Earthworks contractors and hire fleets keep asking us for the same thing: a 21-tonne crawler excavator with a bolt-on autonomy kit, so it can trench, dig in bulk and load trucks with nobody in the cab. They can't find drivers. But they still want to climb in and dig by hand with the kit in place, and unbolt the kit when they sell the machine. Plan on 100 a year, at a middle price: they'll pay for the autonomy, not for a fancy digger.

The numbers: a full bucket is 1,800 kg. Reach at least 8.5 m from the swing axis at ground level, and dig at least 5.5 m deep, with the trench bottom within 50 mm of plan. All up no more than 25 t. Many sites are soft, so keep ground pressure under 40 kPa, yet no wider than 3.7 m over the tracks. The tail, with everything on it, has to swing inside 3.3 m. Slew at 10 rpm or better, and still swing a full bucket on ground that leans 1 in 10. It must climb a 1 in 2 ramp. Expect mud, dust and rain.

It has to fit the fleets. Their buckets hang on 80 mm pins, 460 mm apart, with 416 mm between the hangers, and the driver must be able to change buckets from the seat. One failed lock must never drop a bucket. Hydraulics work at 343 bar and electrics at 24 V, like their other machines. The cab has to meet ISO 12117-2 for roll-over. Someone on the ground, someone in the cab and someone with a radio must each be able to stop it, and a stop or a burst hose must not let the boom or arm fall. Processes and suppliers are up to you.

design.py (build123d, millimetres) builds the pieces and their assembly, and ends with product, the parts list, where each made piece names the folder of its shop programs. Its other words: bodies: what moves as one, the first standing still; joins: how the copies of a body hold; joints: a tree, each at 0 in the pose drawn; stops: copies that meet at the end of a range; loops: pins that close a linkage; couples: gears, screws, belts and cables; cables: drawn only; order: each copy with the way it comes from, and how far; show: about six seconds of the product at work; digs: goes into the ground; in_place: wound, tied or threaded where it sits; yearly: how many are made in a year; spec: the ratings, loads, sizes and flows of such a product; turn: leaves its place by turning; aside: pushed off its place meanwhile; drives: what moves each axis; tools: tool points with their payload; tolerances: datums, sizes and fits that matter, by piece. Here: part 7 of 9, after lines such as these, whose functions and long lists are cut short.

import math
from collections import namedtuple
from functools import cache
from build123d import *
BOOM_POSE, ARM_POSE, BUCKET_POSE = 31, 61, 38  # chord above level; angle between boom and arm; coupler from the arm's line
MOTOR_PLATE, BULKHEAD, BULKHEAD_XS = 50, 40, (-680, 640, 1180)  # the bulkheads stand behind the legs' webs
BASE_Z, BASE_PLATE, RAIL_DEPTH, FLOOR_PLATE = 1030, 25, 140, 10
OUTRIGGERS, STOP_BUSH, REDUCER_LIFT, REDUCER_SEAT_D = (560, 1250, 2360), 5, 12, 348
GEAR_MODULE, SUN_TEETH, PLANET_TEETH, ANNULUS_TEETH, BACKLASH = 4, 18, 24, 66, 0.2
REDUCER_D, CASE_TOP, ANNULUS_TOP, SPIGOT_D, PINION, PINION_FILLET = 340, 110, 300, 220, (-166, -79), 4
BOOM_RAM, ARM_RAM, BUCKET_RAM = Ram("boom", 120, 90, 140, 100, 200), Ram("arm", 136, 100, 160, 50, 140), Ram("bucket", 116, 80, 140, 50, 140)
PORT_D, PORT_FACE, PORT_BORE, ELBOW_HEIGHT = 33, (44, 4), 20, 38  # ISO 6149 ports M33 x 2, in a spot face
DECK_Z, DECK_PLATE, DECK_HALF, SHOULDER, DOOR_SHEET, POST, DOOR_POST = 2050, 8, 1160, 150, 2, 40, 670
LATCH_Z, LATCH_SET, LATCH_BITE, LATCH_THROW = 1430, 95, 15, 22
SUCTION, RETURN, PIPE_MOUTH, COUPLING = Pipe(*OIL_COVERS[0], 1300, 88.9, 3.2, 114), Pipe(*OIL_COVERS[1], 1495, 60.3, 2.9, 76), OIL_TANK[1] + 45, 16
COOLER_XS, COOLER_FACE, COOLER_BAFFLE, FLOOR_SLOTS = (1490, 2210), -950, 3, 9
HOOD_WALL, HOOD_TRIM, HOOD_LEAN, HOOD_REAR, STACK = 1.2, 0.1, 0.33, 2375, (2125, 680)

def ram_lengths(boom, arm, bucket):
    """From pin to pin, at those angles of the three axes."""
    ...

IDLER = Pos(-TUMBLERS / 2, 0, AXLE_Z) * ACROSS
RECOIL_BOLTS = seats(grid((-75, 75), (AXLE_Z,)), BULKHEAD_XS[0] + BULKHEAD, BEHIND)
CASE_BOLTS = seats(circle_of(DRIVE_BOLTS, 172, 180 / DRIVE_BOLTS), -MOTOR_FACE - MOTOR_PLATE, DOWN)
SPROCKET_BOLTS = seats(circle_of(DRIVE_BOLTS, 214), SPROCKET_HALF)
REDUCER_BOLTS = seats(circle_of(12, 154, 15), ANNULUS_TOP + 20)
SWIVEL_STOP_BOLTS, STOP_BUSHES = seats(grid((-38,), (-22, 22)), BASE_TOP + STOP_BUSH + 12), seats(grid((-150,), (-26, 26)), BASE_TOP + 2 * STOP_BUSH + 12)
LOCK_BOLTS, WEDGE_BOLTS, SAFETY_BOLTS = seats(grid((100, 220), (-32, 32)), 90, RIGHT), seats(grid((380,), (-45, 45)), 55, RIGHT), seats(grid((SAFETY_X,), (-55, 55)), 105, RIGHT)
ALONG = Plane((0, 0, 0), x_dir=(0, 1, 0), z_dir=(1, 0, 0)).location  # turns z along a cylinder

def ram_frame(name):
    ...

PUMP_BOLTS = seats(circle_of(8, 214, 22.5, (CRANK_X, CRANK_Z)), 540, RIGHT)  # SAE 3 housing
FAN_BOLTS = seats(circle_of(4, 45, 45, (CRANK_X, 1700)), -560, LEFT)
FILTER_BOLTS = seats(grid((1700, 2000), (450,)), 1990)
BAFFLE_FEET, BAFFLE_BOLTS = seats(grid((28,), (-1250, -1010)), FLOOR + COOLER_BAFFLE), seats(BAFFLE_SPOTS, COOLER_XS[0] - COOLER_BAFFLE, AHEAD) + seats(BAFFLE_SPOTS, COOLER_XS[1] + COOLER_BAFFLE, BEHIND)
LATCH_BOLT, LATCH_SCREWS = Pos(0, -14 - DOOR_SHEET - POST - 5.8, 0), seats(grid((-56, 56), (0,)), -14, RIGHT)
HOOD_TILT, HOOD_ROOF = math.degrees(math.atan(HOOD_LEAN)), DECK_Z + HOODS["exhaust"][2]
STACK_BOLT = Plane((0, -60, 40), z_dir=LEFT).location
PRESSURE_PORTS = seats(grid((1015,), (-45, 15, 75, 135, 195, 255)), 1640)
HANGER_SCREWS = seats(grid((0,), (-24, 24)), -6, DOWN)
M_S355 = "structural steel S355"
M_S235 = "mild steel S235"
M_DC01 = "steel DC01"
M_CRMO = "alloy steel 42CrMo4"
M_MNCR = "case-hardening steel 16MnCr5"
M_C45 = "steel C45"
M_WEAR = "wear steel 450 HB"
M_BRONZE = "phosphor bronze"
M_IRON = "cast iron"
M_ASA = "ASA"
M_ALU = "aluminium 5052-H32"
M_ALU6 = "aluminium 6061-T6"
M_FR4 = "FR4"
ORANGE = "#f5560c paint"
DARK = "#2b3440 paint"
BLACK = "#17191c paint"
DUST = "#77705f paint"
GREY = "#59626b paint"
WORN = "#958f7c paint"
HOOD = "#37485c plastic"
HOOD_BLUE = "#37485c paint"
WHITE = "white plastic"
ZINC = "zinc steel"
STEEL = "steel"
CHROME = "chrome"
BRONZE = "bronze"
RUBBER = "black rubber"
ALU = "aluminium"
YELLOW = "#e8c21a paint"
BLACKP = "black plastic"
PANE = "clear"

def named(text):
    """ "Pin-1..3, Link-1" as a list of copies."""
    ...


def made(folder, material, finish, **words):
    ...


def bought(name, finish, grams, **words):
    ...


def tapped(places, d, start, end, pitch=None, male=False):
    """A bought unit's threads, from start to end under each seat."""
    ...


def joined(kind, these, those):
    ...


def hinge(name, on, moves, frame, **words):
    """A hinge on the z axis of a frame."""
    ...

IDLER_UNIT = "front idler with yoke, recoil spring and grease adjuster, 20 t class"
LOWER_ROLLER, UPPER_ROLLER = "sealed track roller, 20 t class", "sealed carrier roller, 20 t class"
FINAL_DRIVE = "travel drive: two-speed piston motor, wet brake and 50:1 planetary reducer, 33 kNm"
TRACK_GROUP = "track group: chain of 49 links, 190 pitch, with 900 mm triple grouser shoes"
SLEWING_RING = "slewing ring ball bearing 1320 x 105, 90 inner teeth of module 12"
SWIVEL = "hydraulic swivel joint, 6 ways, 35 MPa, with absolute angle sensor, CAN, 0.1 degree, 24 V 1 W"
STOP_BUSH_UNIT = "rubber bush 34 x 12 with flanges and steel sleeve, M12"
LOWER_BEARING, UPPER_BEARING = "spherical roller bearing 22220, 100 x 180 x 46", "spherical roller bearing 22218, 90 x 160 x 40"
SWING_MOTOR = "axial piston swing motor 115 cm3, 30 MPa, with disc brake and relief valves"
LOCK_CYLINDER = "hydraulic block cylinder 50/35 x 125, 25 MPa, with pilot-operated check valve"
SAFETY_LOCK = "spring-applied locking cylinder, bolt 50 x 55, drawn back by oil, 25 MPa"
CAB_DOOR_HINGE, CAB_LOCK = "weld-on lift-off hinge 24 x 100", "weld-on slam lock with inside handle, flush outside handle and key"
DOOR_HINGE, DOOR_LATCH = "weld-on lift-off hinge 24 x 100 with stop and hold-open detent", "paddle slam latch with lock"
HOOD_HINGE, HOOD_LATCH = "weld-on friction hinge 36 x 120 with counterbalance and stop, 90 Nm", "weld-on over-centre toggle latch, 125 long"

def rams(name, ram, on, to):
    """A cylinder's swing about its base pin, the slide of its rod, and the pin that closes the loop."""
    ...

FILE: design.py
def latch(door, frame):
    """A slam latch's bolt, which its own spring keeps out."""
    return {**hinge(f"{door} latch", door, f"{door} latch", frame * ALONG), "type": "slide", "range": [-LATCH_THROW, 0]}


def unlatched(*doors):
    return {f"{door} latch": -LATCH_THROW for door in doors}


def from_pose(limits, pose):
    return [limit - pose for limit in limits]


def push(ram, pressure):
    return round(pressure * math.pi * ram.bore ** 2 / 4, -3)


def strokes(*angles):
    """How far each rod is out from where it is drawn, at those angles of boom, arm and coupler."""
    return {name: round(length - drawn, 1) for name, length, drawn in zip(("left boom rod", "arm rod", "bucket rod"), ram_lengths(*angles), ram_lengths(BOOM_POSE, ARM_POSE, BUCKET_POSE))}


CYLINDERS = {"left boom": rams("left boom", BOOM_RAM, "upper", "boom"), "right boom": rams("right boom", BOOM_RAM, "upper", "boom"),
             "arm": rams("arm", ARM_RAM, "boom", "arm"), "bucket": rams("bucket", BUCKET_RAM, "arm", "side links")}
CYLINDER_PIECES = {"left boom": ("Boom", 1), "right boom": ("Boom", 2), "arm": ("Arm", 1), "bucket": ("Bucket", 1)}
ARM_RAM_OUT, ARM_RAM_BACK, ARM_RAM_UP, ARM_RAM_DOWN = (list(axis.direction * side) for axis in (ram_frame("arm").z_axis, ram_frame("arm").x_axis) for side in (1, -1))
PLANET_SPIN, LEVER_SWING = -ANNULUS_TEETH / PLANET_TEETH, round(90 + HOOD_TILT, 1)


product = {
    "name": "Autonomous 21-tonne crawler excavator",
    "yearly": 100,
    "pieces": {
        "Centre bottom plate": made("centre_bottom_plate", M_S355, DUST),
        "Centre cross web": made("centre_cross_web", M_S355, DUST),
        "Leg outer web": made("leg_outer_web", M_S355, DUST),
        "Leg inner web": made("leg_inner_web", M_S355, DUST),
        "Centre top plate": made("centre_top_plate", M_S355, DUST),
        "Leg top plate": made("leg_top_plate", M_S355, DUST),
        "Lower drum half": made("lower_drum_half", M_S355, DUST),
        "Drum rib": made("drum_rib", M_S355, DUST),
        "Ring drum half": made("ring_drum_half", M_S355, DUST),
        "Lower ring seat": made("lower_ring_seat", M_S355, DUST),
        "Beam side": made("beam_side", M_S355, DUST),
        "Roller pad": made("roller_pad", M_S355, DUST),
        "Beam bulkhead": made("beam_bulkhead", M_S355, DUST),
        "Spring bulkhead": made("spring_bulkhead", M_S355, DUST),
        "Motor rib": made("motor_rib", M_S355, DUST),
        "Roller rail": made("roller_rail", M_S355, DUST),
        "Beam roof": made("beam_roof", M_S355, DUST),
        "Motor plate": made("motor_plate", M_S355, DUST),
        "Idler guide": made("idler_guide", M_S355, DUST),
        "Motor guard": made("motor_guard", M_S235, DUST),
        "Cover lug": made("cover_lug", M_S235, DUST),
        "Hose duct": made("hose_duct", M_S235, DUST),
        "Motor cover": made("motor_cover", M_S235, DUST),
        "Belly cover": made("belly_cover", M_S235, DUST),
        "Dowel": {"bought": "ISO2338 20x40"},
        "Idler yoke": bought(IDLER_UNIT, DUST, 150000, threads=tapped([IDLER.inverse() * seat for seat in RECOIL_BOLTS], 16, BULKHEAD, BULKHEAD + 35)),
        "Idler": bought(IDLER_UNIT, DUST, 105000),
        "Lower roller shaft": bought(LOWER_ROLLER, DUST, 14000),
        "Lower roller": bought(LOWER_ROLLER, DUST, 22000),
        "Bolt M16x55": {"bought": "ISO4017 M16x55"},
        "Upper roller stand": bought(UPPER_ROLLER, DUST, 7000),
        "Upper roller": bought(UPPER_ROLLER, DUST, 11000),
        "Bolt M16x45": {"bought": "ISO4017 M16x45"},
        "Travel motor": bought(FINAL_DRIVE, DUST, 130000, threads=tapped(CASE_BOLTS, 16, MOTOR_PLATE, MOTOR_PLATE + 35)),
        "Travel hub": bought(FINAL_DRIVE, DUST, 140000, threads=tapped(SPROCKET_BOLTS, 16, 50, 85)),
        "Bolt M16x70": {"bought": "ISO4017 M16x70"},
        "Sprocket": made("sprocket", M_WEAR, DUST),
        "Track chain": bought(TRACK_GROUP, DUST, 500000),
        "Track shoe": bought(TRACK_GROUP, WORN, 24000),
        "Slewing ring inner race": bought(SLEWING_RING, STEEL, 135000),
        "Slewing ring outer race": bought(SLEWING_RING, DUST, 130000),
        "Bolt M20x140": {"bought": "ISO4017 M20x140"},
        "Swivel body": bought(SWIVEL, GREY, 20000),
        "Swivel spindle": bought(SWIVEL, STEEL, 12000, threads=tapped(SWIVEL_STOP_BOLTS, 12, 12, 40)),
        "Bolt M12x35": {"bought": "ISO4017 M12x35"},
        "Base plate": made("base_plate", M_S355, DARK),
        "Upper ring seat": made("upper_ring_seat", M_S355, DARK),
        "Reducer seat": made("reducer_seat", M_S355, DARK, threads=tapped(REDUCER_BOLTS, 16, ANNULUS_TOP + 20, ANNULUS_TOP + 20 + BASE_PLATE + REDUCER_LIFT)),
        "Toe beam": made("toe_beam", M_S355, DARK),
        "Main web": made("main_web", M_S355, ORANGE),
        "Web flange": made("web_flange", M_S355, ORANGE),
        "Web tie plate": made("web_tie_plate", M_S355, ORANGE),
        "Cylinder lug": made("cylinder_lug", M_S355, ORANGE),
        "Foot boss": made("foot_boss", M_S355, ORANGE),
        "Lug boss": made("lug_boss", M_S355, ORANGE),
        "Tail plate": made("tail_plate", M_S355, DARK),
        "Left outrigger": made("left_outrigger", M_S355, DARK),
        "Right outrigger": made("right_outrigger", M_S355, DARK),
        "Left skirt": made("left_skirt", M_S355, DARK),
        "Right skirt": made("right_skirt", M_S355, DARK),
        "Cab rail": made("cab_rail", M_S355, DARK),
        "Cab front rail": made("cab_front_rail", M_S355, DARK),
        "Step rail": made("step_rail", M_S355, DARK),
        "Step front rail": made("step_front_rail", M_S355, DARK),
        "Left floor": made("left_floor", M_S235, DARK),
        "Right floor": made("right_floor", M_S235, DARK),
        "Valve shelf": made("valve_shelf", M_S355, DARK),
        "Mount pad": made("mount_pad", M_S355, DARK),
        "Deck post": made("deck_post", M_S235, ORANGE),
        "Door post": made("door_post", M_S235, ORANGE),
        "Bolt M20x120": {"bought": "ISO4017 M20x120"},
        "Swivel stop": made("swivel_stop", M_S235, ZINC),
        "Stop bush": bought(STOP_BUSH_UNIT, RUBBER, 25, material="rubber NBR"),
        "Stop sleeve": bought(STOP_BUSH_UNIT, ZINC, 50),
        "Pinion shaft": made("pinion_shaft", M_CRMO, STEEL),
        "Socket screw M12x30": {"bought": "ISO4762 M12x30"},
        "Pinion seal": bought("radial shaft seal 120 x 180 x 15", RUBBER, 250, material="rubber NBR"),
        "Lower bearing inner ring": bought(LOWER_BEARING, STEEL, 3200),
        "Lower bearing outer ring": bought(LOWER_BEARING, STEEL, 1700),
        "Reducer case": made("reducer_case", M_S355, GREY),
        "Screw plug": bought("screw plug M14x1.5 with sealing ring", ZINC, 25, threads=tapped([Pos()], 14, 0, 12, 1.5, True)),
        "Upper bearing inner ring": bought(UPPER_BEARING, STEEL, 2200),
        "Upper bearing outer ring": bought(UPPER_BEARING, STEEL, 1200),
        "Slow carrier": made("slow_carrier", M_CRMO, STEEL),
        "Shaft retainer": made("shaft_retainer", M_C45, STEEL),
        "Slow planet": made("slow_planet", M_MNCR, STEEL),
        "Slow needle cage": bought("needle roller cage K50x55x30", STEEL, 60),
        "Needle cage": bought("needle roller cage K35x42x30", STEEL, 65),
        "Slow planet pin": made("slow_planet_pin", M_MNCR, STEEL),
        "Ring gear": made("ring_gear", M_CRMO, GREY),
        "Slow sun": made("slow_sun", M_MNCR, STEEL),
        "Fast carrier": made("fast_carrier", M_CRMO, STEEL),
        "Sun retainer": made("sun_retainer", M_C45, STEEL),
        "Socket screw M8x16": {"bought": "ISO4762 M8x16"},
        "Fast planet": made("fast_planet", M_MNCR, STEEL),
        "Fast planet pin": made("fast_planet_pin", M_MNCR, STEEL),
        "Swing motor shaft": bought(SWING_MOTOR, STEEL, 9000),
        "Swing motor": bought(SWING_MOTOR, GREY, 52000),
        "Fast sun": made("fast_sun", M_MNCR, STEEL),
        "Reducer stud": {"bought": "ROD M16x365"},
        "Lock nut M16": {"bought": "ISO7040 M16"},
        "Boom rear top plate": made("boom_rear_top_plate", M_S355, ORANGE),
        "Boom front top plate": made("boom_front_top_plate", M_S355, ORANGE),
        "Boom rear side": made("boom_rear_side", M_S355, ORANGE),
        "Boom front side": made("boom_front_side", M_S355, ORANGE),
        "Boom fork": made("boom_fork", M_S355, ORANGE),
        "Fork boss": made("fork_boss", M_S355, ORANGE),
        "Boom rear baffle": made("boom_rear_baffle", M_S355, ORANGE),
        "Boom middle baffle": made("boom_middle_baffle", M_S355, ORANGE),
        "Boom front baffle": made("boom_front_baffle", M_S355, ORANGE),
        "Boom end plate": made("boom_end_plate", M_S355, ORANGE),
        "Boom centre tube": made("boom_centre_tube", M_S355, ORANGE),
        "Boom foot boss": made("boom_foot_boss", M_S355, ORANGE),
        "Boom centre boss": made("boom_centre_boss", M_S355, ORANGE),
        "Boom rear bottom plate": made("boom_rear_bottom_plate", M_S355, ORANGE),
        "Boom front bottom plate": made("boom_front_bottom_plate", M_S355, ORANGE),
        "Boom foot wrap": made("boom_foot_wrap", M_S355, ORANGE),
        "Boom cylinder lug": made("boom_cylinder_lug", M_S355, ORANGE),
        "Pipe pad": made("pipe_pad", M_S235, ORANGE),
        "Lamp guard": made("lamp_guard", M_S235, ORANGE),
        "Sensor pad": made("sensor_pad", M_S235, ORANGE),
        "Foot bush": made("foot_bush", M_BRONZE, BRONZE),
        "Foot seal": bought("pin dust seal 100 x 115 x 7", RUBBER, 30, material="rubber NBR"),
        "Boom pipe": made("boom_pipe", M_S235, ORANGE),
        "Feed pipe": made("feed_pipe", M_S235, ORANGE),
        "Pipe clamp": bought("twin pipe clamp 28", ORANGE, 250, material="mild steel S235"),
        "Bolt M10x50": {"bought": "ISO4017 M10x50"},
        "Work lamp": bought("LED work lamp 24 V 30 W", BLACKP, 900, threads=tapped([Pos(0, 0, 134)], 10, 4, 24)),
        "Foot pin": made("foot_pin", M_CRMO, STEEL),
        "Grease nipple": bought("grease nipple M14x1.5, taper thread", ZINC, 20, threads=tapped([Pos()], 14, 0, 10, 1.5, True)),
        "Bolt M16x190": {"bought": "ISO4017 M16x190"},
        "Arm inner plate": made("arm_inner_plate", M_S355, ORANGE),
        "Arm side": made("arm_side", M_S355, ORANGE),
        "Arm baffle": made("arm_baffle", M_S355, ORANGE),
        "Arm inner web": made("arm_inner_web", M_S355, ORANGE),
        "Arm pivot boss": made("arm_pivot_boss", M_S355, ORANGE),
        "Nose boss": made("nose_boss", M_S355, ORANGE),
        "Arm outer plate": made("arm_outer_plate", M_S355, ORANGE),
        "Arm nose wrap": made("arm_nose_wrap", M_S355, ORANGE),
        "Arm heel plate": made("arm_heel_plate", M_S355, ORANGE),
        "Arm heel lug": made("arm_heel_lug", M_S355, ORANGE),
        "Arm cylinder lug": made("arm_cylinder_lug", M_S355, ORANGE),
        "Pivot bush": made("pivot_bush", M_BRONZE, BRONZE),
        "Pivot seal": bought("pin dust seal 90 x 105 x 7", RUBBER, 27, material="rubber NBR"),
        "Bush": made("bush", M_BRONZE, BRONZE),
        "Pin seal": bought("pin dust seal 80 x 95 x 7", RUBBER, 24, material="rubber NBR"),
        "Arm pipe": made("arm_pipe", M_S235, ORANGE),
        "Arm pivot pin": made("arm_pivot_pin", M_CRMO, STEEL),
        "Pin flag": made("pin_flag", M_S355, ORANGE),
        "Cylinder eye": made("cylinder_eye", M_S355, ORANGE),
        "Eye bush": made("eye_bush", M_MNCR, STEEL),
        "Boom rod eye": made("boom_rod_eye", M_S355, ORANGE),
        "Boom eye bush": made("boom_eye_bush", M_MNCR, STEEL),
        "Boom eye seal": bought("pin dust seal 90 x 100 x 7", RUBBER, 18, material="rubber NBR"),
        "Holding valve": bought("pilot-operated hose-burst holding valve with relief, 42 MPa, on a hollow bolt M33x2", ORANGE, 6500, threads=tapped([Pos()], PORT_D, 0, 18, 2, True)),
        "Band clamp": bought("half of a two-bolt pipe clamp 160, 30 x 4", ORANGE, 320, material="mild steel S235"),
        "Port elbow": bought("adjustable hydraulic elbow M33x2, 42 MPa", ORANGE, 600, threads=tapped([Pos()], PORT_D, 0, 18, 2, True)),
        "Boom barrel": made("boom_barrel", M_S355, ORANGE),
        "Boom cylinder cap": made("boom_cylinder_cap", M_S355, ORANGE),
        "Boom cylinder head": made("boom_cylinder_head", M_S355, ORANGE),
        "Boom gland": made("boom_gland", M_C45, ORANGE),
        "Boom piston": made("boom_piston", M_C45, STEEL),
        "Boom rod": made("boom_rod", M_CRMO, CHROME),
        "Boom piston seal": bought("piston seal set 120 x 106 x 12 with two anti-extrusion rings, 50 MPa", "#c8331f rubber", 40, material="TPU"),
        "Boom wear ring": bought("split wear ring 120 x 3 x 15", "#1f4f9a rubber", 20, material="TPU"),
        "Boom guide ring": bought("split rod guide ring 90 x 95 x 25", "#1f4f9a rubber", 22, material="TPU"),
        "Boom rod seal": bought("rod seal 90 x 104 x 12 with anti-extrusion ring, 50 MPa", "#c8331f rubber", 30, material="TPU"),
        "Boom wiper": bought("rod wiper 90 x 98 x 7", RUBBER, 10, material="TPU"),
        "Boom gland O-ring": bought("ORING 116x5", RUBBER, 9, material="rubber NBR"),
        "Boom back-up ring": bought("split back-up ring 116 x 124 x 2", "#e8e2d0 rubber", 4, material="TPU"),
        "Boom piston O-ring": bought("ORING 89.4x3.1", RUBBER, 3, material="rubber NBR"),
        "Arm barrel": made("arm_barrel", M_S355, ORANGE),
        "Arm cylinder cap": made("arm_cylinder_cap", M_S355, ORANGE),
        "Arm cylinder head": made("arm_cylinder_head", M_S355, ORANGE),
        "Arm gland": made("arm_gland", M_C45, ORANGE),
        "Arm piston": made("arm_piston", M_C45, STEEL),
        "Arm rod": made("arm_rod", M_CRMO, CHROME),
        "Arm piston seal": bought("piston seal set 136 x 122 x 12 with two anti-extrusion rings, 50 MPa", "#c8331f rubber", 40, material="TPU"),
        "Arm wear ring": bought("split wear ring 136 x 3 x 15", "#1f4f9a rubber", 20, material="TPU"),
        "Arm guide ring": bought("split rod guide ring 100 x 105 x 25", "#1f4f9a rubber", 22, material="TPU"),
        "Arm rod seal": bought("rod seal 100 x 114 x 12 with anti-extrusion ring, 50 MPa", "#c8331f rubber", 30, material="TPU"),
        "Arm wiper": bought("rod wiper 100 x 108 x 7", RUBBER, 10, material="TPU"),
        "Arm gland O-ring": bought("ORING 132x5", RUBBER, 9, material="rubber NBR"),
        "Arm back-up ring": bought("split back-up ring 132 x 140 x 2", "#e8e2d0 rubber", 4, material="TPU"),
        "Arm piston O-ring": bought("ORING 99.4x3.1", RUBBER, 3, material="rubber NBR"),
        "Bucket barrel": made("bucket_barrel", M_S355, ORANGE),
        "Bucket cylinder cap": made("bucket_cylinder_cap", M_S355, ORANGE),
        "Bucket cylinder head": made("bucket_cylinder_head", M_S355, ORANGE),
        "Bucket gland": made("bucket_gland", M_C45, ORANGE),
        "Bucket piston": made("bucket_piston", M_C45, STEEL),
        "Bucket rod": made("bucket_rod", M_CRMO, CHROME),
        "Bucket piston seal": bought("piston seal set 116 x 102 x 12 with two anti-extrusion rings, 50 MPa", "#c8331f rubber", 40, material="TPU"),
        "Bucket wear ring": bought("split wear ring 116 x 3 x 15", "#1f4f9a rubber", 20, material="TPU"),
        "Bucket guide ring": bought("split rod guide ring 80 x 85 x 25", "#1f4f9a rubber", 22, material="TPU"),
        "Bucket rod seal": bought("rod seal 80 x 94 x 12 with anti-extrusion ring, 50 MPa", "#c8331f rubber", 30, material="TPU"),
        "Bucket wiper": bought("rod wiper 80 x 88 x 7", RUBBER, 10, material="TPU"),
        "Bucket gland O-ring": bought("ORING 112x5", RUBBER, 9, material="rubber NBR"),
        "Bucket back-up ring": bought("split back-up ring 112 x 120 x 2", "#e8e2d0 rubber", 4, material="TPU"),
        "Bucket piston O-ring": bought("ORING 79.4x3.1", RUBBER, 3, material="rubber NBR"),
        "Short pin": made("short_pin", M_CRMO, STEEL),
        "Socket screw M16x190": {"bought": "ISO4762 M16x190"},
        "Socket screw M16x55": {"bought": "ISO4762 M16x55"},
        "Bolt M16x150": {"bought": "ISO4017 M16x150"},
        "Boom cylinder pin": made("boom_cylinder_pin", M_CRMO, STEEL),
        "Pin collar": made("pin_collar", M_S355, ORANGE),
        "Bolt M16x160": {"bought": "ISO4017 M16x160"},
        "Coupler cheek": made("coupler_cheek", M_WEAR, BLACK),
        "Coupler bridge": made("coupler_bridge", M_S355, BLACK),
        "Wedge bed": made("wedge_bed", M_WEAR, BLACK),
        "Wedge guide": made("wedge_guide", M_S355, BLACK),
        "Coupler boss": made("coupler_boss", M_S355, BLACK),
        "Lock cylinder rod": bought(LOCK_CYLINDER, CHROME, 3000),
        "Lock cylinder": bought(LOCK_CYLINDER, BLACK, 6000, threads=tapped(LOCK_BOLTS, 12, 20, 45)),
        "Safety lock": bought(SAFETY_LOCK, BLACK, 2500),
        "Safety lock bolt": bought(SAFETY_LOCK, CHROME, 2100),
        "Bolt M12x40": {"bought": "ISO4017 M12x40"},
        "Bucket shell": made("bucket_shell", M_S355, BLACK, inside=WORN),
        "Bucket beam": made("bucket_beam", M_S355, WORN),
        "Bucket rib": made("bucket_rib", M_S355, BLACK),
        "Bucket side": made("bucket_side", M_S355, WORN),
        "Cutting edge": bought("weld-on single bevel cutting edge 220 x 25, 400 HB", WORN, 55000, material="structural steel S355"),
        "Bucket wear strip": made("bucket_wear_strip", M_S355, WORN),
        "Bucket gusset": made("bucket_gusset", M_S355, WORN),
        "Bucket hanger": made("bucket_hanger", M_S355, BLACK),
        "Bucket pin": made("bucket_pin", M_CRMO, STEEL),
        "Coupler wedge": made("coupler_wedge", M_WEAR, STEEL),
        "Bolt M12x120": {"bought": "ISO4017 M12x120"},
        "H-link bar": made("h_link_bar", M_S355, ORANGE),
        "H-link web": made("h_link_web", M_S355, ORANGE),
        "H-link boss": made("h_link_boss", M_S355, ORANGE),
        "Socket screw M16x130": {"bought": "ISO4762 M16x130"},
        "Side link": made("side_link", M_S355, ORANGE),
        "Link boss": made("link_boss", M_S355, ORANGE),
        "Link pin": made("link_pin", M_CRMO, ORANGE),
        "Engine mount": bought("rubber engine mount 110 x 60, with a neck 50 x 30", RUBBER, 520, material="rubber NR"),
        "Rebound rubber": bought("rebound rubber 90 x 30 x 22", RUBBER, 135, material="rubber NR"),
        "Engine mount sleeve": made("engine_mount_sleeve", M_S355, ZINC),
        "Mount washer": made("mount_washer", M_S355, ZINC),
        "Engine": bought("four-cylinder turbo diesel engine 5.2 L, 128 kW, with control unit, 24 V starter and alternator", GREY, 520000, threads=tapped(PUMP_BOLTS + FILTER_BOLTS, 12, 20, 50) + tapped(FAN_BOLTS, 10, 10, 35)),
        "Pump group": bought("three variable piston pumps 212 + 212 + 189 L/min, 34.3 MPa, with pilot gear pump", DARK, 170000),
        "Fan": bought("cooling fan 650, 7 blades", BLACKP, 4000, material="PA6-GF30"),
        "Bolt M10x25": {"bought": "ISO4017 M10x25"},
        "Bolt M20x110": {"bought": "ISO4017 M20x110"},
        "Cooler pack": bought("radiator, oil cooler and charge cooler in one frame, with fan shroud", ALU, 110000, threads=tapped(BAFFLE_BOLTS, 10, COOLER_BAFFLE, 22)),
        "Cooler baffle": made("cooler_baffle", M_S235, DARK),
        "Coupler valve": bought("quick-coupler valve with pressure reducer, 35 to 25 MPa, 24 V 1 A", GREY, 4500),
        "Pilot lock valve": bought("pilot solenoid block: shut-off and dump, swing brake and travel speed, 24 V 3 x 0.7 A", GREY, 4000),
        "Bolt M10x16": {"bought": "ISO4017 M10x16"},
        "Exhaust filter": bought("diesel exhaust filter with catalyst, in its insulating jacket", STEEL, 45000, material="stainless steel 304", threads=tapped([Pos(*STACK, 2490) * STACK_BOLT], 8, 3, 20)),
        "Main valve": bought("main control valve, 8 pilot-operated spools with shuttle, relief and holding valves, 34.3 MPa", GREY, 190000, threads=tapped(PRESSURE_PORTS, 14, 0, 16, 1.5)),
        "Air cleaner": bought("engine air cleaner, 10 inch", BLACKP, 7000),
        "Battery tray": made("battery_tray", M_S235, DARK),
        "Battery": bought("lead-acid battery 12 V 100 Ah, group 31", BLACKP, 26000),
        "Battery clamp": made("battery_clamp", M_S235, ZINC),
        "Bolt M10x240": {"bought": "ISO4017 M10x240"},
        "Fuel tank bottom": made("fuel_tank_bottom", M_S235, ORANGE),
        "Fuel tank shell": made("fuel_tank_shell", M_S235, ORANGE),
        "Tank end": made("tank_end", M_S235, ORANGE),
        "Tank coupling": made("tank_coupling", M_S235, ORANGE),
        "Tank nut": made("tank_nut", M_S235, STEEL),
        "Fuel filler": bought("weld-on filler neck with locking vented cap", ZINC, 900, material="mild steel S235"),
        "Tank tread": made("tank_tread", M_S235, DARK),
        "Rail socket": made("rail_socket", M_S235, BLACK),
        "Socket plate": made("socket_plate", M_S235, ORANGE),
        "Oil tank bottom": made("oil_tank_bottom", M_S235, ORANGE),
        "Oil tank shell": made("oil_tank_shell", M_S235, ORANGE),
        "Oil tank end": made("oil_tank_end", M_S235, ORANGE),
        "Suction pipe": made("suction_pipe", M_S235, ORANGE),
        "Suction elbow": bought("weld elbow 90 degrees, 88.9 x 3.2", STEEL, round(SUCTION.d * SUCTION.wall * SUCTION.bend / 26, -1), material="mild steel S235"),
        "Return pipe": made("return_pipe", M_S235, ORANGE),
        "Return elbow": bought("weld elbow 90 degrees, 60.3 x 2.9", STEEL, round(RETURN.d * RETURN.wall * RETURN.bend / 26, -1), material="mild steel S235"),
        "Tank breather": bought("pressurising tank breather with filter, M14x1.5, painted with the tank", ORANGE, 200, threads=tapped([Pos()], 14, 0, 12, 1.5, True)),
        "Tank flange": made("tank_flange", M_S235, ORANGE),
        "Cover gasket": bought("flat gasket 165 x 236 x 2 with six holes", RUBBER, 55, material="rubber NBR"),
        "Filter cover": made("filter_cover", M_S235, ORANGE),
        "Return filter": bought("inside-out return filter element 150 x 450, 10 micron, with bypass valve", "#c9b98a plastic", 2500, threads=tapped([Pos(0, 0, 40)], 20, 0, 20, male=True)),
        "Strainer cover": made("strainer_cover", M_S235, ORANGE),
        "Suction strainer": bought("suction strainer 150 x 200 on its rod", STEEL, 2000, threads=tapped([Pos(0, 0, 40)], 20, 0, 20, male=True)),
        "Bolt M10x30": {"bought": "ISO4017 M10x30"},
        "Step cover": made("step_cover", M_S235, DARK),
        "Step side": made("step_side", M_S235, DARK),
        "Step tread": made("step_tread", M_S235, DARK),
        "Pressure sensor": bought("pressure sensor 0 to 50 MPa, M14x1.5, 24 V, 4 to 20 mA", STEEL, 90, threads=tapped([Pos()], 14, 0, 12, 1.5, True)),
        "Pilot manifold": made("pilot_manifold", M_ALU6, ALU),
        "Socket screw M10x90": {"bought": "ISO4762 M10x90"},

        "Pilot cartridge": bought("proportional pressure-reducing cartridge valve 24 V 0.75 A, 3.9 MPa", BLACKP, 230, threads=tapped([Pos()], 20, 0, 14, 1.5, True)),
        "Controller base": made("controller_base", M_ALU, ALU),
        "Board spacer": bought("nylon spacer 3.2 x 6 x 8", WHITE, 0.2, material="PA6"),
        "Valve board": made("valve_board", M_FR4, "green plastic"),
        "Socket screw M3x14": {"bought": "ISO4762 M3x14"},
        "Lid gasket": bought("foam gasket 3 mm, with four stops that hold it at 2", "#2a2a2a foam", 8, material="foam"),
        "Controller lid": made("controller_lid", M_ASA, BLACKP),
        "Lid grommet": bought("gripping rubber grommet 22 x 3, sealing on its leads", RUBBER, 3, material="rubber EPDM"),
        "Socket screw M4x10": {"bought": "ISO4762 M4x10"},
        "Fuse box": bought("fuse and relay box 24 V with battery switch, 250 A main fuse and two-channel safety relay", BLACKP, 1500),
        "Inertial sensor": bought("CAN inertial sensor, 0.1 degree, 24 V 1 W", BLACKP, 300),
        "Bolt M6x16": {"bought": "ISO4017 M6x16"},
        "Cab mount": bought("damped rubber cab mount 110 x 32, with a neck 50 x 25", RUBBER, 310, material="rubber NR"),
        "Cab floor": made("cab_floor", M_S235, DARK),
        "Cab hoop": made("cab_hoop", M_S355, DARK),
        "Cab pillar": made("cab_pillar", M_S355, DARK),
        "Cab front": made("cab_front", M_S235, DARK),
        "Cab back": made("cab_back", M_S235, DARK),
        "Cab right wall": made("cab_right_wall", M_S235, DARK),
        "Cab left wall": made("cab_left_wall", M_S235, DARK),
        "Rack foot": made("rack_foot", M_S235, DARK),
        "Cab hinge leaf": bought(CAB_DOOR_HINGE, DARK, 280, material="mild steel S235"),
        "Floor grommet": bought("rubber grommet 90 x 10", RUBBER, 45, material="rubber EPDM"),
        "Cab door striker": bought("weld-on lock striker 23 x 17 x 60", DARK, 180, material="mild steel S235"),
        "Console": bought("armrest console with pilot joystick and lock lever", "#8ea3b5 plastic", 11000),
        "Seat": bought("suspension seat with head rest", "#23272d plastic", 38000),
        "Tablet": bought("rugged 12 inch touch tablet on its floor stand, 24 V 25 W", BLACKP, 5000),
        "Travel pedals": bought("travel pilot valve with two pedals and levers", BLACKP, 9000),
        "Door catch": bought("rubber socket of a ball door holder, 250 N, M8", RUBBER, 60, material="rubber NR", threads=tapped([Rot(180, 0, 0)], 8, 0, 11)),
        "Bolt M8x12": {"bought": "ISO4017 M8x12"},
        "Windscreen": bought("curved laminated glass 5 mm", PANE, 11000, material="glass"),
        "Lower screen": bought("toughened glass 5 mm, lower front", PANE, 3200, material="glass"),
        "Rear window": bought("toughened glass 5 mm, rear", PANE, 5100, material="glass"),
        "Right window": bought("toughened glass 5 mm, right side", PANE, 21000, material="glass"),
        "Quarter window": bought("toughened glass 5 mm, left rear", PANE, 5700, material="glass"),
        "Roof hatch": bought("tinted roof glass with two hinge blocks", "#26344a plastic", 3500, material="glass"),
        "Roof cap": made("roof_cap", M_ASA, HOOD),
        "Cab mount sleeve": made("cab_mount_sleeve", M_S355, ZINC),
        "Mount doubler": made("mount_doubler", M_S355, DARK),
        "Cab cross beam": made("cab_cross_beam", M_S355, DARK),
        "Cab door skin": made("cab_door_skin", M_S235, DARK),
        "Cab door rim": made("cab_door_rim", M_S235, DARK),
        "Cab door rail": made("cab_door_rail", M_S235, DARK),
        "Cab hinge knuckle": bought(CAB_DOOR_HINGE, DARK, 350, material="mild steel S235"),
        "Cab lock bolt": bought(CAB_LOCK, ZINC, 240),
        "Cab door lock": bought(CAB_LOCK, DARK, 900, material="mild steel S235"),
        "Door stud": bought("weld-on ball stud of a door holder, 14", ZINC, 28, material="mild steel S235"),
        "Door window": bought("toughened glass 5 mm, door top", PANE, 7500, material="glass"),
        "Door lower window": bought("toughened glass 5 mm, door bottom", PANE, 4200, material="glass"),
        "Counterweight": made("counterweight", M_IRON, ORANGE),
        "Counterweight concrete": bought("iron-ore concrete, 4.4 kg a litre", "#6b6b66 paint", 2750000),
        "Bolt M24x70": {"bought": "ISO4017 M24x70"},
        "Cab bulkhead": made("cab_bulkhead", M_S235, ORANGE),
        "Bulkhead grommet": bought("rubber grommet 90 x 3", RUBBER, 30, material="rubber EPDM"),
        "Door hinge leaf": bought(DOOR_HINGE, ORANGE, 300, material="mild steel S235"),
        "Door hinge knuckle": bought(DOOR_HINGE, ORANGE, 350, material="mild steel S235"),
        "Door latch": bought(DOOR_LATCH, BLACK, 700, threads=tapped(LATCH_SCREWS, 6, DOOR_SHEET, 16)),
        "Door latch bolt": bought(DOOR_LATCH, ZINC, 200),
        "Left rear door": made("left_rear_door", M_DC01, ORANGE),
        "Left front door": made("left_front_door", M_DC01, ORANGE),
        "Right door": made("right_door", M_DC01, ORANGE),
        "Bolt M6x12": {"bought": "ISO4017 M6x12"},
        "Deck": made("deck", M_S235, ORANGE),
        "Long tread": made("long_tread", M_S235, DARK),
        "Short tread": made("short_tread", M_S235, DARK),
        "Deck grommet": bought("rubber grommet 60 x 8", RUBBER, 25, material="rubber EPDM"),
        "Skirt grommet": bought("rubber grommet 32 x 5", RUBBER, 7, material="rubber EPDM"),
        "Bolt M12x25": {"bought": "ISO4017 M12x25"},
        "Hood cleat": made("hood_cleat", M_S235, HOOD_BLUE),
        "Heat shield": made("heat_shield", M_S235, ZINC),
        "Stack plate": made("stack_plate", M_S235, HOOD_BLUE),
        "Hood hinge leaf": bought(HOOD_HINGE, DARK, 600, material="mild steel S235"),
        "Hood hinge knuckle": bought(HOOD_HINGE, HOOD_BLUE, 1100, material="mild steel S235"),
        "Hood latch": bought(HOOD_LATCH, ZINC, 120, material="mild steel S235"),
        "Hood latch lever": bought(HOOD_LATCH, ZINC, 200),
        "Latch keeper": bought("weld-on keeper of a toggle latch", ZINC, 90, material="mild steel S235"),
        "Guard pad": made("guard_pad", M_S235, DARK),
        "Aerial": bought("whip aerial of the site radio on a cranked stalk, M10", BLACK, 250, threads=tapped([Pos()], 10, 0, 14, male=True)),
        "Exhaust hood": made("exhaust_hood", M_DC01, HOOD_BLUE),
        "Engine hood": made("engine_hood", M_DC01, HOOD_BLUE),
        "Cooler hood": made("cooler_hood", M_DC01, HOOD_BLUE),
        "Exhaust stack": made("exhaust_stack", M_S235, DARK),
        "Fuel rail": made("fuel_rail", M_S235, BLACK),
        "Fuel rail bar": made("fuel_rail_bar", M_S235, BLACK),
        "Oil rail": made("oil_rail", M_S235, BLACK),
        "Oil rail bar": made("oil_rail_bar", M_S235, BLACK),
        "Deck rail": made("deck_rail", M_S235, BLACK),
        "Deck rail bar": made("deck_rail_bar", M_S235, BLACK),
        "Step rail tube": made("step_rail_tube", M_S235, BLACK),
        "Bolt M10x65": {"bought": "ISO4017 M10x65"},
        "Lock nut M10": {"bought": "ISO7040 M10"},
        "Rack plate": made("rack_plate", M_ALU, DARK),
        "Rack grommet": bought("rubber grommet 40 x 6", RUBBER, 10, material="rubber EPDM"),
        "Left lidar": bought("spinning lidar, 90 degree field, white housing, 24 V 20 W", WHITE, 600, threads=tapped(HANGER_SCREWS, 5, 6, 18)),
        "Right lidar": bought("spinning lidar, 90 degree field, 24 V 20 W", BLACKP, 600, threads=tapped(HANGER_SCREWS, 5, 6, 18)),
        "Camera": bought("sealed GMSL camera, 12 V 2 W", BLACKP, 200, threads=tapped(HANGER_SCREWS, 5, 6, 18)),
        "Socket screw M5x14": {"bought": "ISO4762 M5x14"},
        "Computer": bought("sealed GPU computer 24 V 150 W", BLACKP, 5500),
        "Satellite receiver": bought("two-antenna RTK satellite receiver with radio modem, 24 V 8 W", GREY, 900),
        "Ethernet switch": bought("sealed gigabit Ethernet switch with CAN interface, 24 V 6 W", GREY, 700),
        "DC converter": bought("fused DC converter 24 V 400 W", ALU, 1200),
        "Socket screw M6x10": {"bought": "ISO4762 M6x10"},
        "Rack cover": made("rack_cover", M_ASA, WHITE),
        "Cover grommet": bought("gripping rubber grommet 25 x 3", RUBBER, 4, material="rubber EPDM"),
        "Socket screw M5x10": {"bought": "ISO4762 M5x10"},
        "Mast foot": made("mast_foot", M_S235, DARK),
        "Mast post": made("mast_post", M_S235, DARK),
        "Mast arm": made("mast_arm", M_S235, "#9aa6b2 paint"),
        "Pole clamp": made("pole_clamp", M_S235, "#9aa6b2 paint"),
        "Antenna pole": made("antenna_pole", M_ALU6, BLACK),
        "Satellite antenna": bought("RTK satellite antenna", "#1d3a63 plastic", 600, threads=tapped([Pos()], 16, 0, 18, male=True)),
        "Radio dome": bought("site radio and radio stop receiver in a white dome, 24 V 10 W", WHITE, 2500),
        "Rear lidar bracket": made("rear_lidar_bracket", M_S235, DARK),
        "Rear lidar": bought("dome lidar with rear camera, 24 V 22 W", "#27384d plastic", 1400, threads=tapped(HANGER_SCREWS, 5, 6, 18)),
        "Stop button": bought("emergency stop button in a box, two normally closed contacts", YELLOW, 350),
    },
    "bodies": {
        "undercarriage": named("Centre bottom plate-1..2, Centre cross web-1..2, Leg outer web-1..4, Leg inner web-1..4, Centre top plate-1, Leg top plate-1..4, Ring drum half-1..2, "
            "Beam side-1..2, Roller pad-1..4, Beam bulkhead-1..6, Spring bulkhead-1..2, Motor rib-1..4, Beam side-3..4, Roller rail-1..4, Beam roof-1..2, Motor plate-1..2, "
            "Idler yoke-1..2, Bolt M16x70-121..124, Lower roller shaft-1..16, Bolt M16x55-1..64, Upper roller stand-1..4, Bolt M16x45-1..8, Travel motor-1..2, "
            "Bolt M16x70-1..60, Track chain-1, Track shoe-1..49, Track chain-2, Track shoe-50..98, Slewing ring inner race-1, Bolt M20x140-1..36, Swivel body-1, "
            "Bolt M12x35-1..4, Lower drum half-1..2, Drum rib-1..2, Idler guide-1..8, Motor guard-1..2, Cover lug-1..8, Hose duct-1..2, Motor cover-1..2, "
            "Belly cover-1, Bolt M12x25-8..21, Lower ring seat-1..4, Dowel-1..4"),
        "idler 1": named("Idler-1"),
        "idler 2": named("Idler-2"),
        "lower roller 1": named("Lower roller-1"),
        "lower roller 2": named("Lower roller-2"),
        "lower roller 3": named("Lower roller-3"),
        "lower roller 4": named("Lower roller-4"),
        "lower roller 5": named("Lower roller-5"),
        "lower roller 6": named("Lower roller-6"),
        "lower roller 7": named("Lower roller-7"),
        "lower roller 8": named("Lower roller-8"),
        "lower roller 9": named("Lower roller-9"),
        "lower roller 10": named("Lower roller-10"),
        "lower roller 11": named("Lower roller-11"),
        "lower roller 12": named("Lower roller-12"),
        "lower roller 13": named("Lower roller-13"),
        "lower roller 14": named("Lower roller-14"),
        "lower roller 15": named("Lower roller-15"),
        "lower roller 16": named("Lower roller-16"),
        "upper roller 1": named("Upper roller-1"),
        "upper roller 2": named("Upper roller-2"),
        "upper roller 3": named("Upper roller-3"),
        "upper roller 4": named("Upper roller-4"),
        "sprocket 1": named("Travel hub-1, Sprocket-1, Bolt M16x70-61..90"),
        "sprocket 2": named("Travel hub-2, Sprocket-2, Bolt M16x70-91..120"),
        "upper": named("Slewing ring outer race-1, Swivel spindle-1, Base plate-1, Toe beam-1, Main web-1..2, Web flange-1..2, Web tie plate-1, Cylinder lug-1..2, Foot boss-1..2, "
            "Lug boss-1..4, Tail plate-1, Left outrigger-1..4, Right outrigger-1..4, Left skirt-1, Right skirt-1, Cab rail-1, Cab front rail-1, Step rail-1, "
            "Step front rail-1, Left floor-1, Right floor-1, Valve shelf-1, Mount pad-1..8, Deck post-1..7, Door post-1..5, Rail socket-1, Battery tray-1, "
            "Cab bulkhead-1, Door hinge leaf-1..6, Step tread-1, Sensor pad-1, Bolt M20x120-1..36, Swivel stop-1, Pinion seal-1, Lower bearing outer ring-1, "
            "Reducer case-1, Screw plug-1, Upper bearing outer ring-1, Ring gear-1, Swing motor-1, Reducer stud-1..12, Lock nut M16-1..12, Foot pin-1, "
            "Grease nipple-1..2, Bolt M16x190-1, Lock nut M16-13, Short pin-1..2, Bolt M16x150-1..2, Lock nut M16-14..15, Engine mount-1..4, Engine-1, Pump group-1, "
            "Bolt M12x40-5..12, Fan-1, Bolt M10x25-1..4, Bolt M20x110-1..4, Cooler pack-1, Bolt M10x16-1..4, Exhaust filter-1, Bolt M12x40-13..14, Main valve-1, "
            "Bolt M16x45-9..12, Air cleaner-1, Bolt M10x16-5..6, Battery-1..2, Battery clamp-1, Bolt M10x240-1, Fuel tank bottom-1, Fuel tank shell-1, "
            "Tank end-1..2, Tank coupling-1..3, Screw plug-2, Fuel filler-1, Tank tread-1, Rail socket-2..4, Socket plate-1..3, Oil tank bottom-1, Oil tank shell-1, "
            "Oil tank end-1, Suction pipe-1, Suction elbow-1, Return pipe-1, Return elbow-1, Tank end-3, Tank coupling-4..6, Screw plug-3, Tank breather-1, "
            "Tank flange-1..2, Rail socket-5..6, Socket plate-4..5, Cover gasket-1..2, Filter cover-1, Return filter-1, Strainer cover-1, Suction strainer-1, "
            "Bolt M10x30-1..12, Bolt M10x16-7..12, Step cover-1, Step side-1..2, Step tread-2..3, Bolt M10x16-13..14, Pressure sensor-1..6, Pilot manifold-1..2, "
            "Screw plug-4..5, Socket screw M10x90-1..4, Pilot cartridge-1..12, Controller base-1, Board spacer-1..6, Valve board-1, Socket screw M3x14-1..6, "
            "Lid gasket-1, Controller lid-1, Lid grommet-1..6, Socket screw M4x10-1..4, Bolt M10x16-15..16, Fuse box-1, Bolt M10x16-17..18, Inertial sensor-1, "
            "Bolt M6x16-1..2, Cab mount-1..4, Cab floor-1, Cab hoop-1..2, Cab pillar-1, Cab front-1, Cab back-1, Cab right wall-1, Cab left wall-1, Rack foot-1..4, "
            "Cab hinge leaf-1..2, Floor grommet-1, Cab door striker-1, Console-1, Bolt M10x16-19..20, Seat-1, Bolt M10x16-21..24, Console-2, Tablet-1, "
            "Travel pedals-1, Bolt M10x16-25..30, Door catch-1, Bolt M8x12-1, Windscreen-1, Lower screen-1, Rear window-1, Right window-1, Quarter window-1, "
            "Roof hatch-1, Roof cap-1, Counterweight-1, Counterweight concrete-1, Bolt M24x70-1..4, Bulkhead grommet-1..2, Deck-1, Long tread-1, Short tread-1..2, "
            "Rail socket-7..8, Socket plate-6..7, Deck grommet-1, Bolt M12x25-1..7, Exhaust hood-1, Hood cleat-1..2, Cooler hood-1, Exhaust stack-1, Bolt M8x12-6, "
            "Fuel rail-1, Fuel rail bar-1, Oil rail-1, Oil rail bar-1, Deck rail-1, Deck rail bar-1, Step rail tube-1, Bolt M10x65-1..8, Lock nut M10-1..8, "
            "Rack plate-1, Rack grommet-1, Left lidar-1, Right lidar-1, Camera-1..2, Socket screw M5x14-1..8, Computer-1, Satellite receiver-1, Ethernet switch-1, "
            "DC converter-1, Socket screw M6x10-1..8, Rack cover-1, Cover grommet-1..3, Socket screw M5x10-1..4, Bolt M10x25-5..8, Mast foot-1, Mast post-1, "
            "Mast arm-1, Pole clamp-1, Antenna pole-1, Bolt M10x16-31, Satellite antenna-1, Mast foot-2, Mast post-2, Mast arm-2, Pole clamp-2, Antenna pole-2, "
            "Bolt M10x16-32, Satellite antenna-2, Radio dome-1, Rear lidar bracket-1, Bolt M10x25-9..16, Rear lidar-1, Socket screw M5x14-9..10, Stop button-1..2, "
            "Bolt M6x12-7..10, Reducer seat-1, Bolt M12x35-10..11, Stop bush-1..2, Stop sleeve-1..2, Bolt M12x40-15..16, Upper ring seat-1..4, Dowel-5..9, "
            "Bolt M20x140-37..40, Engine mount sleeve-1..4, Cab mount sleeve-1..4, Rebound rubber-1..8, Mount washer-1..8, Mount doubler-1..4, Cab cross beam-1..7, "
            "Stop button-3..5, Bolt M6x12-11..14, Bolt M6x12-26..27, Skirt grommet-1, Tank nut-1..4, Bolt M16x45-13..16, Tank coupling-7..8, Coupler valve-1, Pilot lock valve-1, Cooler baffle-1..2, "
            "Bolt M10x16-33..44, Hood cleat-3..4, Bolt M8x12-2..5, Heat shield-1, Stack plate-1, Bolt M6x12-15..25, Hood hinge leaf-1..2, Hood latch-1..3, "
            "Latch keeper-1, Guard pad-1..2, Aerial-1, Tank coupling-9..10, Screw plug-6..7"),
        "swing pinion": named("Pinion shaft-1, Shaft retainer-1, Socket screw M12x30-1, Lower bearing inner ring-1, Upper bearing inner ring-1, Slow carrier-1, Slow planet pin-1..4, "
            "Slow needle cage-1..8"),
        "slow planet 1": named("Slow planet-1"),
        "slow planet 2": named("Slow planet-2"),
        "slow planet 3": named("Slow planet-3"),
        "slow planet 4": named("Slow planet-4"),
        "fast carrier": named("Slow sun-1, Fast carrier-1, Sun retainer-1, Socket screw M8x16-1, Fast planet pin-1..3, Needle cage-1..3"),
        "fast planet 1": named("Fast planet-1"),
        "fast planet 2": named("Fast planet-2"),
        "fast planet 3": named("Fast planet-3"),
        "swing rotor": named("Swing motor shaft-1, Fast sun-1"),
        "boom": named("Boom rear top plate-1, Boom front top plate-1, Boom rear side-1..2, Boom front side-1..2, Boom fork-1..2, Fork boss-1..2, Boom rear baffle-1, Boom "
            "middle baffle-1, Boom front baffle-1, Boom end plate-1, Boom centre tube-1, Boom foot boss-1, Boom centre boss-1..2, Boom rear bottom plate-1, Boom "
            "front bottom plate-1, Boom foot wrap-1, Boom cylinder lug-1..2, Lug boss-5..6, Pipe pad-1..12, Lamp guard-1, Sensor pad-2, Foot bush-1..2, Foot "
            "seal-1..2, Boom pipe-1..4, Feed pipe-1..2, Pipe clamp-1..12, Bolt M10x50-1..12, Work lamp-1, Bolt M10x16-45, Arm pivot pin-1, Grease nipple-3, Pin "
            "flag-1, Bolt M12x35-5..7, Boom cylinder pin-1, Pin collar-1..2, Bolt M16x150-3..4, Lock nut M16-16..17, Bolt M16x160-1, Lock nut M16-18, Short pin-3, "
            "Bolt M16x150-5, Lock nut M16-19, Inertial sensor-2, Bolt M6x16-3..4"),
        "arm": named("Arm inner plate-1, Arm side-1..2, Arm baffle-1, Arm inner web-1..2, Arm pivot boss-1, Nose boss-1..2, Arm outer plate-1, Arm nose wrap-1, "
            "Arm heel plate-1, Arm heel lug-1..2, Arm cylinder lug-1..2, Lug boss-7..10, Pipe pad-13..14, Sensor pad-3, Pivot bush-1..2, Pivot seal-1..2, Bush-1..4, "
            "Pin seal-1..4, Arm pipe-1..2, Pipe clamp-13..14, Bolt M10x50-13..14, Short pin-4..5, Bolt M16x150-12..13, Lock nut M16-26..27, Inertial sensor-3, "
            "Bolt M6x16-5..6, Pipe pad-15..16"),
        "left boom barrel": named("Boom barrel-1, Boom cylinder cap-1, Boom cylinder head-1, Grease nipple-4, Boom gland-1, Boom guide ring-1, Boom rod seal-1, Boom wiper-1, "
            "Boom gland O-ring-1, Socket screw M16x55-1..8, Cylinder eye-1, Eye bush-1, Pin seal-9..10, Port elbow-1, Holding valve-1, Boom back-up ring-1"),
        "left boom rod": named("Boom rod-1, Grease nipple-5, Boom piston-1, Boom piston O-ring-1, Socket screw M16x190-1..4, Boom piston seal-1, Boom wear ring-1..2, Boom rod eye-1, "
            "Boom eye bush-1, Boom eye seal-1..2"),
        "right boom barrel": named("Boom barrel-2, Boom cylinder cap-2, Boom cylinder head-2, Grease nipple-6, Boom gland-2, Boom guide ring-2, Boom rod seal-2, Boom wiper-2, "
            "Boom gland O-ring-2, Socket screw M16x55-9..16, Cylinder eye-2, Eye bush-2, Pin seal-11..12, Port elbow-2, Holding valve-2, Boom back-up ring-2"),
        "right boom rod": named("Boom rod-2, Grease nipple-7, Boom piston-2, Boom piston O-ring-2, Socket screw M16x190-5..8, Boom piston seal-2, Boom wear ring-3..4, Boom rod eye-2, "
            "Boom eye bush-2, Boom eye seal-3..4"),
        "arm barrel": named("Arm barrel-1, Arm cylinder cap-1, Arm cylinder head-1, Grease nipple-8, Arm gland-1, Arm guide ring-1, Arm rod seal-1, Arm wiper-1, Arm gland O-ring-1, "
            "Socket screw M16x55-17..24, Cylinder eye-3, Eye bush-3, Pin seal-13..14, Holding valve-3..4, Arm back-up ring-1, Band clamp-1..2, "
            "Bolt M10x25-17..18, Lock nut M10-9..10"),
        "arm rod": named("Arm rod-1, Grease nipple-9, Arm piston-1, Arm piston O-ring-1, Arm piston seal-1, Arm wear ring-1..2, Cylinder eye-4, Eye bush-4, Pin seal-15..16, "
            "Socket screw M16x130-1..4"),
        "bucket": named("Coupler cheek-1, Coupler bridge-1, Wedge bed-1, Coupler cheek-2, Wedge guide-1..2, Coupler boss-1..4, Lock cylinder-1, Bolt M12x40-1..4, "
            "Bucket shell-1, Bucket beam-1, Bucket side-1..2, Cutting edge-1, Bucket wear strip-1..4, Bucket gusset-1..2, Bucket hanger-1..2, Bucket pin-1..2, "
            "Link pin-3..4, Grease nipple-16..19, Bolt M16x150-10..11, Lock nut M16-24..25, Bucket rib-1..2, Safety lock-1, Bolt M12x35-8..9"),
        "coupler wedge": named("Lock cylinder rod-1, Coupler wedge-1, Bolt M12x120-1..2"),
        "safety bolt": named("Safety lock bolt-1"),
        "H-link": named("Nose boss-3, H-link bar-1..2, H-link web-1, H-link boss-1..2, Bush-5..8, Pin seal-5..8"),
        "bucket barrel": named("Bucket barrel-1, Bucket cylinder cap-1, Bucket cylinder head-1, Grease nipple-10, Bucket gland-1, Bucket guide ring-1, Bucket rod seal-1, "
            "Bucket wiper-1, Bucket gland O-ring-1, Socket screw M16x55-25..32, Cylinder eye-5, Eye bush-5, Pin seal-17..18, Port elbow-3..4, Bucket back-up ring-1"),
        "bucket rod": named("Bucket rod-1, Grease nipple-11, Bucket piston-1, Bucket piston O-ring-1, Bucket piston seal-1, Bucket wear ring-1..2, Cylinder eye-6, Eye bush-6, "
            "Pin seal-19..20, Socket screw M16x130-5..8"),
        "side links": named("Side link-1, Link boss-1..2, Side link-2, Link boss-3..4, Sensor pad-4, Link pin-1..2, Grease nipple-12..15, Bolt M16x150-6..9, Lock nut M16-20..23, "
            "Inertial sensor-4, Bolt M6x16-7..8"),
        "cab door": named("Cab door skin-1, Cab door rim-1, Cab door rail-1, Cab hinge knuckle-1..2, Cab door lock-1, Door stud-1, Door window-1, Door lower window-1"),
        "cab door latch": named("Cab lock bolt-1"),
        "engine hood": named("Engine hood-1, Hood hinge knuckle-1..2, Latch keeper-2..3"),
        **{f"hood latch {k}": [f"Hood latch lever-{k}"] for k in (1, 2, 3)},
        "left rear door": named("Left rear door-1, Door hinge knuckle-1..2, Door latch-1, Bolt M6x12-1..2"),
        "left rear door latch": named("Door latch bolt-1"),
        "left front door": named("Left front door-1, Door hinge knuckle-3..4, Door latch-2, Bolt M6x12-3..4"),
        "left front door latch": named("Door latch bolt-2"),
        "right door": named("Right door-1, Door hinge knuckle-5..6, Door latch-3, Bolt M6x12-5..6"),
        "right door latch": named("Door latch bolt-3"),
    },
    # Welds are MAG fillets and butts.
    "joins": [
        *joined("weld", "Centre bottom plate-2, Centre cross web-1", "Centre bottom plate-1"),
        *joined("weld", "Centre cross web-2", "Centre bottom plate-2"),
        *joined("weld", "Leg outer web-1..2", "Centre bottom plate-1"),
        *joined("weld", "Leg outer web-3..4", "Centre bottom plate-2"),
        *joined("weld", "Leg inner web-1..2", "Centre bottom plate-1"),
        *joined("weld", "Leg inner web-3..4", "Centre bottom plate-2"),
        *joined("weld", "Lower drum half-1", "Centre bottom plate-1, Leg inner web-1..2, Drum rib-1, Lower drum half-2"),
        *joined("weld", "Lower drum half-2", "Centre bottom plate-2, Leg inner web-3..4, Drum rib-2"),
        *joined("weld", "Drum rib-1", "Centre bottom plate-1, Centre cross web-1"),
        *joined("weld", "Drum rib-2", "Centre bottom plate-2, Centre cross web-2"),
        *joined("weld", "Centre top plate-1", "Lower drum half-1..2, Drum rib-1..2, Centre cross web-1..2, Leg outer web-1..4, Leg inner web-1..4"),
        *joined("weld", "Leg top plate-1", "Leg outer web-1, Leg inner web-1, Centre top plate-1"),
        *joined("weld", "Leg top plate-2", "Leg outer web-2, Leg inner web-2, Centre top plate-1"),
        *joined("weld", "Leg top plate-3", "Leg outer web-3, Leg inner web-3, Centre top plate-1"),
        *joined("weld", "Leg top plate-4", "Leg outer web-4, Leg inner web-4, Centre top plate-1"),
        *joined("weld", "Ring drum half-1..2", "Centre top plate-1"),
        *joined("weld", "Ring drum half-2", "Ring drum half-1"),
        *joined("weld", "Lower ring seat-1, Lower ring seat-4", "Ring drum half-1"),
        *joined("weld", "Lower ring seat-2..3", "Ring drum half-2"),
        *[[f"{seat} ring seat-{k}", f"{seat} ring seat-{k % 4 + 1}", "weld"] for seat in ("Lower", "Upper") for k in (1, 2, 3, 4)],
        *joined("weld", "Beam side-1", "Centre bottom plate-1..2, Leg outer web-2, Leg outer web-4, Leg inner web-2, Leg inner web-4"),
        *joined("weld", "Beam side-2", "Centre bottom plate-1..2, Leg outer web-1, Leg outer web-3, Leg inner web-1, Leg inner web-3"),
        *joined("weld", "Roller pad-1..2", "Beam side-1"),
        *joined("weld", "Roller pad-3..4", "Beam side-2"),
        *joined("weld", "Beam bulkhead-1..3, Spring bulkhead-1", "Beam side-1"),
        *joined("weld", "Beam bulkhead-4..6, Spring bulkhead-2", "Beam side-2"),
        *joined("weld", "Motor rib-1..2", "Beam side-1, Beam bulkhead-3"),
        *joined("weld", "Motor rib-3..4", "Beam side-2, Beam bulkhead-6"),
        *joined("weld", "Beam side-3", "Beam bulkhead-1..3, Spring bulkhead-1, Motor rib-1..2"),
        *joined("weld", "Beam side-4", "Beam bulkhead-4..6, Spring bulkhead-2, Motor rib-3..4"),
        *joined("weld", "Roller rail-1", "Beam side-3"),
        *joined("weld", "Roller rail-2", "Beam side-1"),
        *joined("weld", "Roller rail-3", "Beam side-2"),
        *joined("weld", "Roller rail-4", "Beam side-4"),
        *joined("weld", "Roller rail-1..2", "Beam bulkhead-1..3, Spring bulkhead-1"),
        *joined("weld", "Roller rail-3..4", "Beam bulkhead-4..6, Spring bulkhead-2"),
        *joined("weld", "Beam roof-1", "Beam side-1, Beam side-3, Beam bulkhead-1..3, Spring bulkhead-1, Leg outer web-2, Leg outer web-4, Leg inner web-2, Leg inner web-4, Leg top plate-2, Leg top plate-4"),
        *joined("weld", "Beam roof-2", "Beam side-2, Beam side-4, Beam bulkhead-4..6, Spring bulkhead-2, Leg outer web-1, Leg outer web-3, Leg inner web-1, Leg inner web-3, Leg top plate-1, Leg top plate-3"),
        *joined("weld", "Motor plate-1", "Beam side-1, Motor rib-1..2"),
        *joined("weld", "Motor plate-2", "Beam side-2, Motor rib-3..4"),
        *joined("weld", "Idler guide-1..2", "Beam side-3"),
        *joined("weld", "Idler guide-3..4", "Beam side-1"),
        *joined("weld", "Idler guide-5..6", "Beam side-2"),
        *joined("weld", "Idler guide-7..8", "Beam side-4"),
        *joined("weld", "Motor guard-1", "Motor plate-1, Cover lug-1..4, Hose duct-1"),
        *joined("weld", "Motor guard-2", "Motor plate-2, Cover lug-5..8, Hose duct-2"),
        *joined("weld", "Hose duct-1", "Leg outer web-2"),
        *joined("weld", "Hose duct-2", "Leg outer web-1"),
        *[[dowel, seat, "press"] for dowel, seat in zip(named("Dowel-1..9"), named("Lower ring seat-1..4, Upper ring seat-1..4, Reducer seat-1"))],
        *joined("weld", "Upper ring seat-1..4, Reducer seat-1, Toe beam-1, Main web-1..2", "Base plate-1"),
        *joined("weld", "Web tie plate-1", "Main web-1..2"),
        *joined("weld", "Cylinder lug-1..2", "Base plate-1"),
        *joined("weld", "Foot boss-1", "Main web-2"),
        *joined("weld", "Foot boss-2, Lug boss-1", "Main web-1"),
        *joined("weld", "Lug boss-2", "Cylinder lug-1"),
        *joined("weld", "Lug boss-3", "Cylinder lug-2"),
        *joined("weld", "Lug boss-4", "Main web-2"),
        *joined("weld", "Tail plate-1", "Base plate-1, Main web-1..2"),
        *joined("weld", "Web flange-1", "Main web-1, Tail plate-1"),
        *joined("weld", "Web flange-2", "Main web-2, Tail plate-1"),
        *joined("weld", "Left outrigger-1..4", "Base plate-1, Main web-1"),
        *joined("weld", "Right outrigger-1..4", "Base plate-1, Main web-2"),
        *joined("weld", "Left skirt-1", "Left outrigger-1..4"),
        *joined("weld", "Right skirt-1", "Right outrigger-1..4"),
        *joined("weld", "Cab rail-1", "Base plate-1, Left outrigger-1"),
        *joined("weld", "Cab front rail-1", "Left skirt-1, Cab rail-1"),
        *joined("weld", "Step rail-1", "Base plate-1, Right outrigger-1"),
        *joined("weld", "Step front rail-1", "Right skirt-1, Step rail-1"),
        *joined("weld", "Left floor-1", "Left outrigger-1..4, Left skirt-1, Cab rail-1, Cab front rail-1"),
        *joined("weld", "Right floor-1", "Right outrigger-1..4, Right skirt-1, Step rail-1, Step front rail-1"),
        *joined("weld", "Valve shelf-1", "Main web-1..2"),
        *joined("weld", "Mount pad-1", "Left floor-1"),
        *joined("weld", "Mount pad-2", "Right floor-1"),
        *joined("weld", "Mount pad-3", "Left floor-1"),
        *joined("weld", "Mount pad-4", "Right floor-1"),
        *joined("weld", "Mount pad-5..8, Deck post-1..4", "Left floor-1"),
        *joined("weld", "Deck post-5..7", "Right floor-1"),
        *joined("weld", "Door post-1..3", "Left floor-1"),
        *joined("weld", "Door post-4..5, Rail socket-1", "Right floor-1"),
        *joined("weld", "Battery tray-1", "Left floor-1"),
        *joined("weld", "Cab bulkhead-1", "Left floor-1, Deck post-1"),
        *joined("weld", "Door hinge leaf-1..2", "Door post-3"),
        *joined("weld", "Door hinge leaf-3..4", "Door post-2"),
        *joined("weld", "Door hinge leaf-5..6", "Door post-4"),
        *joined("weld", "Step tread-1", "Right floor-1"),
        *joined("weld", "Sensor pad-1", "Left floor-1"),
        *joined("press", "Lower bearing inner ring-1", "Pinion shaft-1"),
        *joined("press", "Reducer case-1", "Pinion seal-1, Lower bearing outer ring-1"),
        *joined("press", "Upper bearing inner ring-1", "Pinion shaft-1"),
        *joined("press", "Upper bearing outer ring-1", "Reducer case-1"),
        *joined("press", "Slow planet pin-1..4", "Slow carrier-1"),
        *joined("press", "Fast planet pin-1..3", "Fast carrier-1"),
        *joined("press", "Fast sun-1", "Swing motor shaft-1"),
        *joined("weld", "Boom front top plate-1, Boom rear side-1..2", "Boom rear top plate-1"),
        *joined("weld", "Boom front side-1", "Boom front top plate-1, Boom rear side-1"),
        *joined("weld", "Boom front side-2", "Boom front top plate-1, Boom rear side-2"),
        *joined("weld", "Boom fork-1", "Boom front top plate-1, Boom front side-1"),
        *joined("weld", "Boom fork-2", "Boom front top plate-1, Boom front side-2"),
        *joined("weld", "Fork boss-1", "Boom fork-2"),
        *joined("weld", "Fork boss-2", "Boom fork-1"),
        *joined("weld", "Boom rear baffle-1", "Boom rear side-1..2"),
        *joined("weld", "Boom middle baffle-1, Boom front baffle-1", "Boom rear top plate-1, Boom rear side-1..2"),
        *joined("weld", "Boom end plate-1", "Boom fork-1..2"),
        *joined("weld", "Boom centre tube-1, Boom foot boss-1", "Boom rear side-1..2"),
        *joined("weld", "Boom centre boss-1", "Boom rear side-2"),
        *joined("weld", "Boom centre boss-2", "Boom rear side-1"),
        *joined("weld", "Boom rear bottom plate-1", "Boom rear side-1..2"),
        *joined("weld", "Boom front bottom plate-1", "Boom front side-1..2, Boom fork-1..2, Boom rear bottom plate-1"),
        *joined("weld", "Boom foot wrap-1", "Boom rear top plate-1, Boom rear side-1..2, Boom rear bottom plate-1"),
        *joined("weld", "Boom cylinder lug-1..2", "Boom rear top plate-1"),
        *joined("weld", "Lug boss-5", "Boom cylinder lug-2"),
        *joined("weld", "Lug boss-6", "Boom cylinder lug-1"),
        *joined("weld", "Pipe pad-1..6", "Boom rear top plate-1"),
        *joined("weld", "Pipe pad-7..10", "Boom front top plate-1"),
        *joined("weld", "Pipe pad-11..12", "Boom rear top plate-1"),
        *joined("weld", "Lamp guard-1", "Boom rear side-1"),
        *joined("weld", "Sensor pad-2", "Boom rear side-2"),
        *joined("press", "Foot bush-1..2, Foot seal-1..2", "Boom foot boss-1"),
        *joined("clamp", "Pipe clamp-1", "Boom pipe-1..2"),
